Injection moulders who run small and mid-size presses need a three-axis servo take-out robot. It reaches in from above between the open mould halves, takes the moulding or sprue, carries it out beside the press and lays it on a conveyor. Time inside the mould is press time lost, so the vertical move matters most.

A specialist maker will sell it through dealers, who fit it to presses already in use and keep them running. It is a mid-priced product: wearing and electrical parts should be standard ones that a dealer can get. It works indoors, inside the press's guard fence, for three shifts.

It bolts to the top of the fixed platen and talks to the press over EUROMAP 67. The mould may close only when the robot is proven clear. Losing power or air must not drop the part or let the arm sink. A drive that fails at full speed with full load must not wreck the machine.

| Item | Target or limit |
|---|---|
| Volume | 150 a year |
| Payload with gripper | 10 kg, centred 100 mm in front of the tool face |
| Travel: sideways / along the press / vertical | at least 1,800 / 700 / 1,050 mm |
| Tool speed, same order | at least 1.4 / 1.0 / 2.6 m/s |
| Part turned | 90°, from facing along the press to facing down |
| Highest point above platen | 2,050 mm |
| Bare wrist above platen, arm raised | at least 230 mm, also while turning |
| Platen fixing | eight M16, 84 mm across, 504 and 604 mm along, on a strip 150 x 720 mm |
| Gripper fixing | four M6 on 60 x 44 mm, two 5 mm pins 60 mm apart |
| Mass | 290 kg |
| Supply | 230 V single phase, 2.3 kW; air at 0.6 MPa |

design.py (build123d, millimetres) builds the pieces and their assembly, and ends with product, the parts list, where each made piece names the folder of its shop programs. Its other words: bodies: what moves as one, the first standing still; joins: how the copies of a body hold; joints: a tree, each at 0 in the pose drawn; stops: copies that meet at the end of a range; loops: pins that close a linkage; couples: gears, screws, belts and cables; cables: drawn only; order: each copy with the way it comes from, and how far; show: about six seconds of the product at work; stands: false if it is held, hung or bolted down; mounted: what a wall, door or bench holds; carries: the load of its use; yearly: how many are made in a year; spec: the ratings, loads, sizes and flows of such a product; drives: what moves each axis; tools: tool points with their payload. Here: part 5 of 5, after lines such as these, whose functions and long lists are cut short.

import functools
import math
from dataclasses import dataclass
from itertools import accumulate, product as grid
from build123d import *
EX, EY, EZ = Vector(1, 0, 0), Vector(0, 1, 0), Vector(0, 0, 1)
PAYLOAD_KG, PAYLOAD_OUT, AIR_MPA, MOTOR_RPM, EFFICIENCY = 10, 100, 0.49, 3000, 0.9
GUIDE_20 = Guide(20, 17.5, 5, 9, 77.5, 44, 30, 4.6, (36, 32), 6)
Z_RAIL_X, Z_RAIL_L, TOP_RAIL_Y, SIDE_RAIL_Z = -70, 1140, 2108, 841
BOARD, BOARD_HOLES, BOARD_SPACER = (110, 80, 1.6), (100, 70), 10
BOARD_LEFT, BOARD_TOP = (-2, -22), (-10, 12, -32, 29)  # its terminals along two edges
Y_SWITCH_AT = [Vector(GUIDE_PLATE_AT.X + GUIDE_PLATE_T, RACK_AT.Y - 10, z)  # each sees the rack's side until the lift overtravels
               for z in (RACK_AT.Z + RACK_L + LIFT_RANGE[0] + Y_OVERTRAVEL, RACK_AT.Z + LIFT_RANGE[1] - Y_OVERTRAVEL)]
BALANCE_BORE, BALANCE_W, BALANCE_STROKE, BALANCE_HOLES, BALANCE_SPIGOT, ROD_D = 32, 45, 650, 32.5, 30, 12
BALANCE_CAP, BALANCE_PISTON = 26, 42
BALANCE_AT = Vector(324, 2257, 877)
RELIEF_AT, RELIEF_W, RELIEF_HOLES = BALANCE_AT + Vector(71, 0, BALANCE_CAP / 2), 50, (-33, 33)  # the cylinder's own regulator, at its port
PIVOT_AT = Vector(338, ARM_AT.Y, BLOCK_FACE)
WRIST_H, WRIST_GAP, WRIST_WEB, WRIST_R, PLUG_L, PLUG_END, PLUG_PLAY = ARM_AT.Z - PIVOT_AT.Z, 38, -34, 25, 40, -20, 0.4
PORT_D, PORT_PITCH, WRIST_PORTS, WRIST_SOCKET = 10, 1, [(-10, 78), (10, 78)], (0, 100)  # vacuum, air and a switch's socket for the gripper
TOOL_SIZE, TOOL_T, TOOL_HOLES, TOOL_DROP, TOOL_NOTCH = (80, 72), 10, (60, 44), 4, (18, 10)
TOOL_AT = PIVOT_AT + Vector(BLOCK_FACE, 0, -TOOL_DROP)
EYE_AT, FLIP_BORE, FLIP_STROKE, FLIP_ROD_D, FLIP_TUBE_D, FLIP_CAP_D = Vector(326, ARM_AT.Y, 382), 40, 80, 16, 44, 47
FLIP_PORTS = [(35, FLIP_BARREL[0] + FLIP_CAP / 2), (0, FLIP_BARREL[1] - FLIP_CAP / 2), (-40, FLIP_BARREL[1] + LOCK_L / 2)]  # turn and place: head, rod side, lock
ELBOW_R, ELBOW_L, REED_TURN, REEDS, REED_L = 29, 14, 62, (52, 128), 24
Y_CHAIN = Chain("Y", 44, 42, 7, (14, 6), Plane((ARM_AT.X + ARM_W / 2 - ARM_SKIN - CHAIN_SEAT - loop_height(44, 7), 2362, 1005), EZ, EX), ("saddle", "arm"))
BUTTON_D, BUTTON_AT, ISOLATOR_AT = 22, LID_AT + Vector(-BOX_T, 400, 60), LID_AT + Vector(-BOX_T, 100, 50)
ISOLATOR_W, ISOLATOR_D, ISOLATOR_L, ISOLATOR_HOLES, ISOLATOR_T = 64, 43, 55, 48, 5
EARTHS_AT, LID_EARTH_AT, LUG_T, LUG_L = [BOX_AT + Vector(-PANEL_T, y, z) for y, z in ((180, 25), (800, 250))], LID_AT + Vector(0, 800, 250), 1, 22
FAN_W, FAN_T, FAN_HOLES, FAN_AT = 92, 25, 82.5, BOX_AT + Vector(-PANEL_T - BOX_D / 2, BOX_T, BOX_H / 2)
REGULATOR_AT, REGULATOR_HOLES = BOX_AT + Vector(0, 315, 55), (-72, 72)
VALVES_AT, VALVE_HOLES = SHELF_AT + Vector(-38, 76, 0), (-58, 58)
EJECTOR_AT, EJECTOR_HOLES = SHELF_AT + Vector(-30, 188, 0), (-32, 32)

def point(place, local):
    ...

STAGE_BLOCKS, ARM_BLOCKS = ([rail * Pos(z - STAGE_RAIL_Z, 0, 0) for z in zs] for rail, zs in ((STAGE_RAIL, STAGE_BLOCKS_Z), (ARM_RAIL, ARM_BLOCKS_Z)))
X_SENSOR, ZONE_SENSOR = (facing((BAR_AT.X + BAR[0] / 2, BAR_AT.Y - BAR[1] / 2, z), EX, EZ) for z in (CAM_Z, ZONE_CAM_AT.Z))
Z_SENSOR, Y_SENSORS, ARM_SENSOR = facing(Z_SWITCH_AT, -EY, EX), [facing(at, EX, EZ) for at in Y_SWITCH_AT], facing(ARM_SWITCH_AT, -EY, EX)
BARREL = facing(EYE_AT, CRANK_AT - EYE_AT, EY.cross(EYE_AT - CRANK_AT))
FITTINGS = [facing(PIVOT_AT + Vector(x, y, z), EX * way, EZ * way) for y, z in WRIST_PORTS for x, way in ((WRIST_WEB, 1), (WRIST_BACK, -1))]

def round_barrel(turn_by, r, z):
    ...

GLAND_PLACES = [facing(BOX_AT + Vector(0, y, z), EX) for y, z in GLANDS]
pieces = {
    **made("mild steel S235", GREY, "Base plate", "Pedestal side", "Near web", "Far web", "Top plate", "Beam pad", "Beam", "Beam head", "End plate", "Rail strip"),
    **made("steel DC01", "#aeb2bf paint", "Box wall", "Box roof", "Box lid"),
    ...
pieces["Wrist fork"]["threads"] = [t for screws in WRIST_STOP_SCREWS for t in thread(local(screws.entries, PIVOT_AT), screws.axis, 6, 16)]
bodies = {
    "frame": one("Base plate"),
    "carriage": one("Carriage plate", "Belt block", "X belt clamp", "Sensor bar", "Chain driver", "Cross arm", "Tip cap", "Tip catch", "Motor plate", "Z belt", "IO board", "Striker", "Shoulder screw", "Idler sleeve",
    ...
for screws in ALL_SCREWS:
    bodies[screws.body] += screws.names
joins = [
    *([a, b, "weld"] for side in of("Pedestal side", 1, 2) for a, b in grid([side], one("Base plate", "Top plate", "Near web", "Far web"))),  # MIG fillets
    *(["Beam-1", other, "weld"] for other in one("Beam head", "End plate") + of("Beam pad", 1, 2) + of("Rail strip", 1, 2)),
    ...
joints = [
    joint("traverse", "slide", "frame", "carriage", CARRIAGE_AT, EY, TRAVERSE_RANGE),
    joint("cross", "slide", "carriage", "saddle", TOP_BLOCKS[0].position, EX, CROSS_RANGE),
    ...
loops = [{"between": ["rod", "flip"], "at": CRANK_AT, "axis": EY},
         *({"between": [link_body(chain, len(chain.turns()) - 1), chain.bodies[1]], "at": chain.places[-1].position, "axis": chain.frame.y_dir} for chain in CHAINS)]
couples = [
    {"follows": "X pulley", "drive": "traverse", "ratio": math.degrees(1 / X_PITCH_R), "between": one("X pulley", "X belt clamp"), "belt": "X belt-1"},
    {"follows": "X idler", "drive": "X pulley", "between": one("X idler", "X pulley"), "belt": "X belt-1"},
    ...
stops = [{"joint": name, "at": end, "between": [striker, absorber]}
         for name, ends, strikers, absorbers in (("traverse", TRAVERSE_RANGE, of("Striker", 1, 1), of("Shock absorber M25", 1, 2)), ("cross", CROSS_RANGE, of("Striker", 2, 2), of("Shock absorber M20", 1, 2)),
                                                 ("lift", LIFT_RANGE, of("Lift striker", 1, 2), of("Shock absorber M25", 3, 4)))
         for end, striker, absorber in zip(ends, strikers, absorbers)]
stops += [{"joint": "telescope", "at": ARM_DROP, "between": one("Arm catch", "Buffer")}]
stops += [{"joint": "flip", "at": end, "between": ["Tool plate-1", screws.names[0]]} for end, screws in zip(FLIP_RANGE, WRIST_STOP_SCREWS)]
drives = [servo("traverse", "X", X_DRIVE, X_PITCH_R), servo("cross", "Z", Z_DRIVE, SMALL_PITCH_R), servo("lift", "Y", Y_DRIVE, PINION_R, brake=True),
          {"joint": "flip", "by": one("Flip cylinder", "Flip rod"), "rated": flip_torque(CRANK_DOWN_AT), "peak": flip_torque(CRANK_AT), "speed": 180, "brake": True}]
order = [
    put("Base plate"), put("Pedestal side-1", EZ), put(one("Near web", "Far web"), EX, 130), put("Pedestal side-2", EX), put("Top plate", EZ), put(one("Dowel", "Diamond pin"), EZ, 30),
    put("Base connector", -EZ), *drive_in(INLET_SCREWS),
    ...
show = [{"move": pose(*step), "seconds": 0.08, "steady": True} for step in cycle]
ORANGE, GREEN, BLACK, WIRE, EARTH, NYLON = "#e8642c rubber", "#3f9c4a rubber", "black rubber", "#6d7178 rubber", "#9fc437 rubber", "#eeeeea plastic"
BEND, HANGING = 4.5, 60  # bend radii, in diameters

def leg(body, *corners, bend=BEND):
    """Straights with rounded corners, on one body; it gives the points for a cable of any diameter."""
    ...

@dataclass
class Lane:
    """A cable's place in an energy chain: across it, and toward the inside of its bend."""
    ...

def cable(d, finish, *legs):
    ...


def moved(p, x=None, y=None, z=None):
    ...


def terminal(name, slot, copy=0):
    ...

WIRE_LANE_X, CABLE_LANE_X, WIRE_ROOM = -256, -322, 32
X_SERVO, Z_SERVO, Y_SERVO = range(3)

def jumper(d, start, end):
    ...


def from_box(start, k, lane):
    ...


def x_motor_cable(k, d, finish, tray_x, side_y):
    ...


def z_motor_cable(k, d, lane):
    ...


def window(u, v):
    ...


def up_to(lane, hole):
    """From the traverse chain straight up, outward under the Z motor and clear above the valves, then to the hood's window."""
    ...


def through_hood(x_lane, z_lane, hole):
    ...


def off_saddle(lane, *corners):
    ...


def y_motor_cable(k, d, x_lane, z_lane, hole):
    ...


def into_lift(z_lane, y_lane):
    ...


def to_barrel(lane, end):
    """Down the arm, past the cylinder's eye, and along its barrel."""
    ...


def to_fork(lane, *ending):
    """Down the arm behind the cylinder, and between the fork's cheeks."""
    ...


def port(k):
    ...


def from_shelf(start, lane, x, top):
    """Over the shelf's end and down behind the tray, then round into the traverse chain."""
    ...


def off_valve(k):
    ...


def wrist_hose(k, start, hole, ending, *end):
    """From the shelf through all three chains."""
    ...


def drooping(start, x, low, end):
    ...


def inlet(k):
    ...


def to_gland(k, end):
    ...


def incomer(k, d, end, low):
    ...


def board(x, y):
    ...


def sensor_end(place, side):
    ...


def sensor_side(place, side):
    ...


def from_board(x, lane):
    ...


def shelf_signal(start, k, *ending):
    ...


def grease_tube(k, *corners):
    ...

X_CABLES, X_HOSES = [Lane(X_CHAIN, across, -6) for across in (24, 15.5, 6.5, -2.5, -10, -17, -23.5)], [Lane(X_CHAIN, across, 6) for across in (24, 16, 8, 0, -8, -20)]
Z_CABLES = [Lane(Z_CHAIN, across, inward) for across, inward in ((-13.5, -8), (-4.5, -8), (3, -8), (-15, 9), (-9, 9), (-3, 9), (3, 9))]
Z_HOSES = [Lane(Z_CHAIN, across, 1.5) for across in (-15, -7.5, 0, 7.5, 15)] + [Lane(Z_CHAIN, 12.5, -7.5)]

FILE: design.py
Y_HOSES, Y_CABLES = [Lane(Y_CHAIN, across, inward) for across, inward in ((-8, -8), (0, -8), (8, -8), (-8, 0), (8, 0))], [Lane(Y_CHAIN, across, 8) for across in (-6, 6)]
AIR_IN, AIR_OUT, BALANCE_OUT, PRESSURE_PLUG = (REGULATOR_AT + Vector(22, y, z) for y, z in ((-60, 0), (30, -20), (-35, -22), (0, 20)))
VALVES_IN, VALVES_PLUG, VALVES_SUPPLY, VACUUM_OUT = *(VALVES_AT + Vector(-28, y, 8) for y in (-45, 52, 38)), EJECTOR_AT + Vector(0, 25, 30)
BALANCE_PORT, RELIEF_OUT, RELIEF_IN = BALANCE_AT + Vector(BALANCE_W / 2 + 10, 0, BALANCE_CAP / 2), RELIEF_AT - EX * (RELIEF_W / 2 + 4), RELIEF_AT + EZ * (RELIEF_W / 2 + 16)
ELBOWS, REED_TOP = [round_barrel(turn_by, ELBOW_R, z - ELBOW_L) for turn_by, z in FLIP_PORTS], round_barrel(REED_TURN, FLIP_CAP_D / 2 + 2.5, REEDS[0])
VACUUM_PORT, GRIP_PORT, SOCKET_BACK = point(FITTINGS[0], (16, 0, 11)), point(FITTINGS[2], (16, 0, 11)), PIVOT_AT + Vector(WRIST_WEB, *WRIST_SOCKET)
BUS_IN, X_SWITCH_IN = (board(-BOARD[0] / 2, y) for y in BOARD_LEFT)
STAGE_NIPPLE = point(STAGE_BLOCKS[0], (-GUIDE_20.block_l / 2, 0, GUIDE_20.rail_h + 5))

X_SWITCH_END, ZONE_SWITCH_END, Z_SWITCH_END, ARM_SWITCH_END = sensor_side(X_SENSOR, 1), sensor_side(ZONE_SENSOR, -1), sensor_end(Z_SENSOR, -1), sensor_end(ARM_SENSOR, 1)
BUTTON_BACK, ISOLATOR_BACK, FAN_LEAD = BUTTON_AT + EX * 40, ISOLATOR_AT + EX * ISOLATOR_L, FAN_AT + Vector(-FAN_W / 2, FAN_T / 2, 25)
EARTH_END, STRAP_START, STRAP_END = *(at + Vector(-3, -LUG_L, 0) for at in EARTHS_AT), LID_EARTH_AT + Vector(3, -LUG_L, 0)


# But for the fan's two leads, a cable is one sheath with all its cores, earth and return included
# Supply rails
#   230 V, 10 A: base connector, isolator, line filter with its 16 A fuse, contactor, the three servo drives; a second branch feeds the power supply
#   earth: line filter to the box's panel, whose bare face bonds the beam; a strap to the lid; a core of its cable to each motor
#   24 V, 5 A: power supply, to the fan, the controller, the safety relay, the press interface, and the three drives for their logic and the Y brake; the controller passes it to the IO board and the gripper's two valves
#   24 V, switched: the safety relay's instant contacts, to the valves of the flip and its lock
#   5 V, 0.1 A: regulator on the IO board
#   air, 0.6 MPa: base connector, service unit; from there unregulated to the balance cylinder's own regulator, and at 0.49 MPa to the valve bank
# X motor (4.4 A, 13 A peak) and its encoder: servo drive 1, orange and green cables along the tray
# Z motor (2.8 A, 8.4 A peak) and its encoder: servo drive 2, through the X chain
# Y motor (5.7 A, 17 A peak), its 24 V 0.5 A brake and its encoder: servo drive 3 and its brake output, through the X and Z chains
# The drives' DC buses are linked, and share the braking resistor on drive 1
# X and Z overtravel switches, each with two cams; the lift's two switches, in series; the wrist's two reed switches; the gripper's socket: six inputs of the IO board, which reports to the controller over RS-485
# Valves, vacuum switch and pressure switch: controller, a cable to each; low pressure stops the robot with the wrist locked
# The press (EUROMAP 67): base connector to the press interface. That passes mould open, ejector and core signals and their enables to and from the controller, and the press's stop and gate circuits to the safety relay
# Arm-up switch and outside-mould switch: a cable each straight to the press interface; it frees the mould's closing only while one of them sees its cam on both channels
# Teach pendant, which is left out: its socket on the base connector; its stop button, enabling switch and reset go to the safety relay, its data pair on to the controller
# Stop button, pendant, press stop or gate: the safety relay at once tells the controller, whose drives brake at peak torque (0.12 s for X), and stops and locks the wrist.
#   0.5 s later it drops the contactor and the drives' torque; the Y brake closes, and each drive's dynamic brake shorts its motor, as it does when the mains fail
# Cables and hoses are tied to the chains' end brackets and to the tray; the ties aren't drawn
cables = [
    x_motor_cable(0, 9, ORANGE, -122, 24), x_motor_cable(1, 7, GREEN, -110, 24),
    z_motor_cable(0, 8, X_CABLES[0]), z_motor_cable(1, 7, X_CABLES[1]),
    y_motor_cable(0, 9, X_CABLES[2], Z_CABLES[0], window(-20, 20)), y_motor_cable(1, 7, X_CABLES[3], Z_CABLES[1], window(-20, 7)),
    cable(6, BLACK, *from_box(terminal("Controller", 7), 6, X_CABLES[4]), leg("carriage", *up_to(X_CABLES[4], moved(BUS_IN, x=-285)), moved(BUS_IN, x=-285), BUS_IN)),
    cable(5, BLACK, *from_box(terminal("Press interface", 7), 7, X_CABLES[5]), *through_hood(X_CABLES[5], Z_CABLES[2], window(8, 20)),
          off_saddle(Z_CABLES[2], moved(Z_CABLES[2].after(48), y=2470), (375, 2470, 1010), moved(ARM_SWITCH_END, x=375), ARM_SWITCH_END)),
    cable(5, BLACK, *from_box(terminal("Press interface", 8), 8, X_CABLES[6]),
          leg("carriage", X_CABLES[6].after(0), X_CABLES[6].after(45), (-122, X_CABLES[6].after(45).Y, 700), ZONE_SWITCH_END + Vector(-22, 90, 0), ZONE_SWITCH_END + EY * 30, ZONE_SWITCH_END)),
    cable(4, BLACK, leg("carriage", X_SWITCH_IN, moved(X_SWITCH_IN, x=-280), (-280, 2120, 805), (-134, 2120, 805), (-134, 2076, 770), X_SWITCH_END + Vector(-28, -30, 0), X_SWITCH_END - EY * 30, X_SWITCH_END)),
    cable(4, BLACK, *from_board(BOARD_TOP[2], Z_CABLES[6]), off_saddle(Z_CABLES[6], moved(Z_SWITCH_END, x=-44, z=Z_CABLES[6].after(0).Z), moved(Z_SWITCH_END, x=-44), Z_SWITCH_END)),
    cable(4, BLACK, *from_board(BOARD_TOP[0], Z_CABLES[3]), off_saddle(Z_CABLES[3], moved(Z_CABLES[3].after(48), y=Y_SWITCH_AT[0].Y), moved(sensor_end(Y_SENSORS[0], 1), z=1015), sensor_end(Y_SENSORS[0], 1))),
    cable(4, BLACK, leg("saddle", sensor_end(Y_SENSORS[0], -1), sensor_end(Y_SENSORS[1], 1))),
    cable(4, BLACK, *from_board(BOARD_TOP[1], Z_CABLES[4]), *into_lift(Z_CABLES[4], Y_CABLES[0]), *to_barrel(Y_CABLES[0], REED_TOP)),
    cable(3, BLACK, leg("barrel", *(point(BARREL, round_barrel(REED_TURN, FLIP_TUBE_D / 2 + 3, z)) for z in (REEDS[0] + REED_L, REEDS[1])))),
    cable(4, BLACK, *from_board(BOARD_TOP[3], Z_CABLES[5]), *into_lift(Z_CABLES[5], Y_CABLES[1]), to_fork(Y_CABLES[1], SOCKET_BACK + EX * 14, SOCKET_BACK)),
    wrist_hose(0, off_valve(0), window(-6, 20), to_barrel, ELBOWS[0]), wrist_hose(1, off_valve(1), window(-6, 7), to_barrel, ELBOWS[1]), wrist_hose(2, off_valve(2), window(-6, -6), to_barrel, ELBOWS[2]),
    wrist_hose(3, [VACUUM_OUT], window(8, 7), to_fork, VACUUM_PORT), wrist_hose(4, off_valve(4), window(8, -6), to_fork, GRIP_PORT),
    cable(10, BLACK, leg("frame", BALANCE_OUT, BALANCE_OUT - EZ * 58, (-60, 1040, 245), (-345, 880, 260), (-345, 880, 420), bend=HANGING),
          *from_shelf([(-345, 880, 460), (-345, 880, 770)], X_HOSES[5], -282, 780), *through_hood(X_HOSES[5], Z_HOSES[5], window(-20, -10)),
          leg("saddle", Z_HOSES[5].after(0), Z_HOSES[5].after(56), (30, 2198, 1055), (230, 2198, 1075), (RELIEF_IN.X - 40, 2210, 1040), RELIEF_IN + EZ * 55, RELIEF_IN, bend=HANGING)),
    cable(10, BLACK, leg("saddle", RELIEF_OUT, BALANCE_PORT)),
    grease_tube(0, (212, 2202, 745), (212, 2202, SIDE_RAIL_Z - GUIDE_20.block_w / 2)), grease_tube(1, (222, 2222, 708), (232, 2275, 704), moved(STAGE_NIPPLE, z=735), STAGE_NIPPLE),
    incomer(0, 11, ISOLATOR_BACK - EZ * 10, 275), incomer(1, 11, terminal("Press interface", 0), 258), incomer(2, 8, terminal("Safety relay", 0), 243),
    cable(6, BLACK, to_gland(3, terminal("Controller", 0)), leg("frame", GLAND_PLACES[3].position + EX * 24, GLAND_PLACES[3].position + EX * 50, PRESSURE_PLUG + EZ * 45, PRESSURE_PLUG)),
    cable(10, BLACK, leg("frame", *drooping([AIR_IN, AIR_IN - EY * 40], -62, 228, inlet(3)), bend=HANGING)),
    cable(8, BLACK, leg("frame", AIR_OUT, AIR_OUT - EZ * 70, (-66, 1040, 232), (-330, 721, 250), moved(VALVES_IN, x=-330), VALVES_IN, bend=HANGING)),
    cable(6, BLACK, leg("frame", port(6), port(6) - EX * 62, moved(port(6) - EX * 62, y=EJECTOR_AT.Y), EJECTOR_AT + Vector(-15, 0, 30))),
    cable(6, BLACK, shelf_signal(terminal("Controller", 6), 9, (-325, 940, 560), moved(VALVES_PLUG, x=-325, z=680), moved(VALVES_PLUG, x=-325), VALVES_PLUG)),
    cable(5, BLACK, shelf_signal(terminal("Safety relay", 8), 10, (-334, 930, 552), moved(VALVES_SUPPLY, x=-325, z=675), moved(VALVES_SUPPLY, x=-325), VALVES_SUPPLY)),
    cable(4, BLACK, shelf_signal(terminal("Controller", 8), 11, (-310, 950, 560), EJECTOR_AT + Vector(-56, 18, -50), EJECTOR_AT + Vector(-56, 18, 8), EJECTOR_AT + Vector(-15, 18, 8))),
    cable(7, WIRE, leg("frame", ISOLATOR_BACK + EZ * 10, moved(ISOLATOR_BACK + EZ * 10, x=WIRE_LANE_X), moved(terminal("Line filter", 5), x=-215), terminal("Line filter", 5))),
    jumper(6, terminal("Line filter", 2), terminal("Contactor", 1)), jumper(6, terminal("Line filter", 8), terminal("Power supply", 8)),
    jumper(7, terminal("Contactor", 6), terminal("Servo drive", 7, Y_SERVO)), jumper(4, terminal("Contactor", 3), terminal("Safety relay", 3)),
    jumper(5, terminal("Power supply", 2), terminal("Safety relay", 2)), jumper(5, terminal("Power supply", 5), terminal("Controller", 5)),
    jumper(5, terminal("Power supply", 3), terminal("Press interface", 3)), jumper(5, terminal("Power supply", 4), terminal("Servo drive", 4, Y_SERVO)),
    jumper(7, terminal("Press interface", 2), terminal("Controller", 2)), jumper(6, terminal("Press interface", 5), terminal("Safety relay", 5)), jumper(6, terminal("Safety relay", 1), terminal("Controller", 1)),
    jumper(5, terminal("Safety relay", 6), terminal("Servo drive", 6, Y_SERVO)), jumper(5, terminal("Controller", 3), terminal("Servo drive", 3, Y_SERVO)),
    *(jumper(d, terminal("Servo drive", slot, k), terminal("Servo drive", slot, k + 1)) for k in (0, 1) for d, slot in ((7, 7), (5, 6), (6, 5), (5, 4), (5, 3))),  # mains, torque off, DC bus, 24 V, servo bus
    jumper(6, terminal("Servo drive", 8, X_SERVO), terminal("Braking resistor", 7)),
    *(jumper(2, terminal("Power supply", 6 + k), FAN_LEAD + EZ * 4 * k) for k in (0, 1)),
    cable(4, WIRE, leg("frame", terminal("Safety relay", 4), moved(terminal("Safety relay", 4), x=-250), moved(BUTTON_BACK, x=-250), BUTTON_BACK)),
    cable(4, EARTH, leg("frame", terminal("Line filter", 0), moved(terminal("Line filter", 0), x=-205), moved(EARTH_END - EY * 20, x=-205), EARTH_END - EY * 20, EARTH_END)),
    cable(4, EARTH, leg("frame", STRAP_START, STRAP_START - EY * 25, STRAP_END - EY * 25, STRAP_END)),
]


product = {
    "name": "Three-axis servo take-out robot", "yearly": 150, "pieces": pieces, "bodies": bodies, "joins": joins, "joints": joints, "loops": loops, "couples": couples, "stops": stops,
    "drives": drives, "tools": [{"on": "Tool plate-1", "at": TOOL_AT + EX * TOOL_T, "payload_kg": PAYLOAD_KG}], "cables": cables, "order": order, "show": show,
    "carries": [{"on": ["Tool plate-1"], "newtons": round(9.81 * PAYLOAD_KG)}],
    "stands": False, "mounted": ["Base plate-1"],  # bolted on top of the press's fixed platen
    "spec": {"grams": 290000, "volts": 230, "watts": 2300,
             "loads": [{"on": "Tool plate-1", "newtons": round(9.81 * PAYLOAD_KG), "way": -EZ, "at": TOOL_AT + EX * (TOOL_T + PAYLOAD_OUT)}]},
}
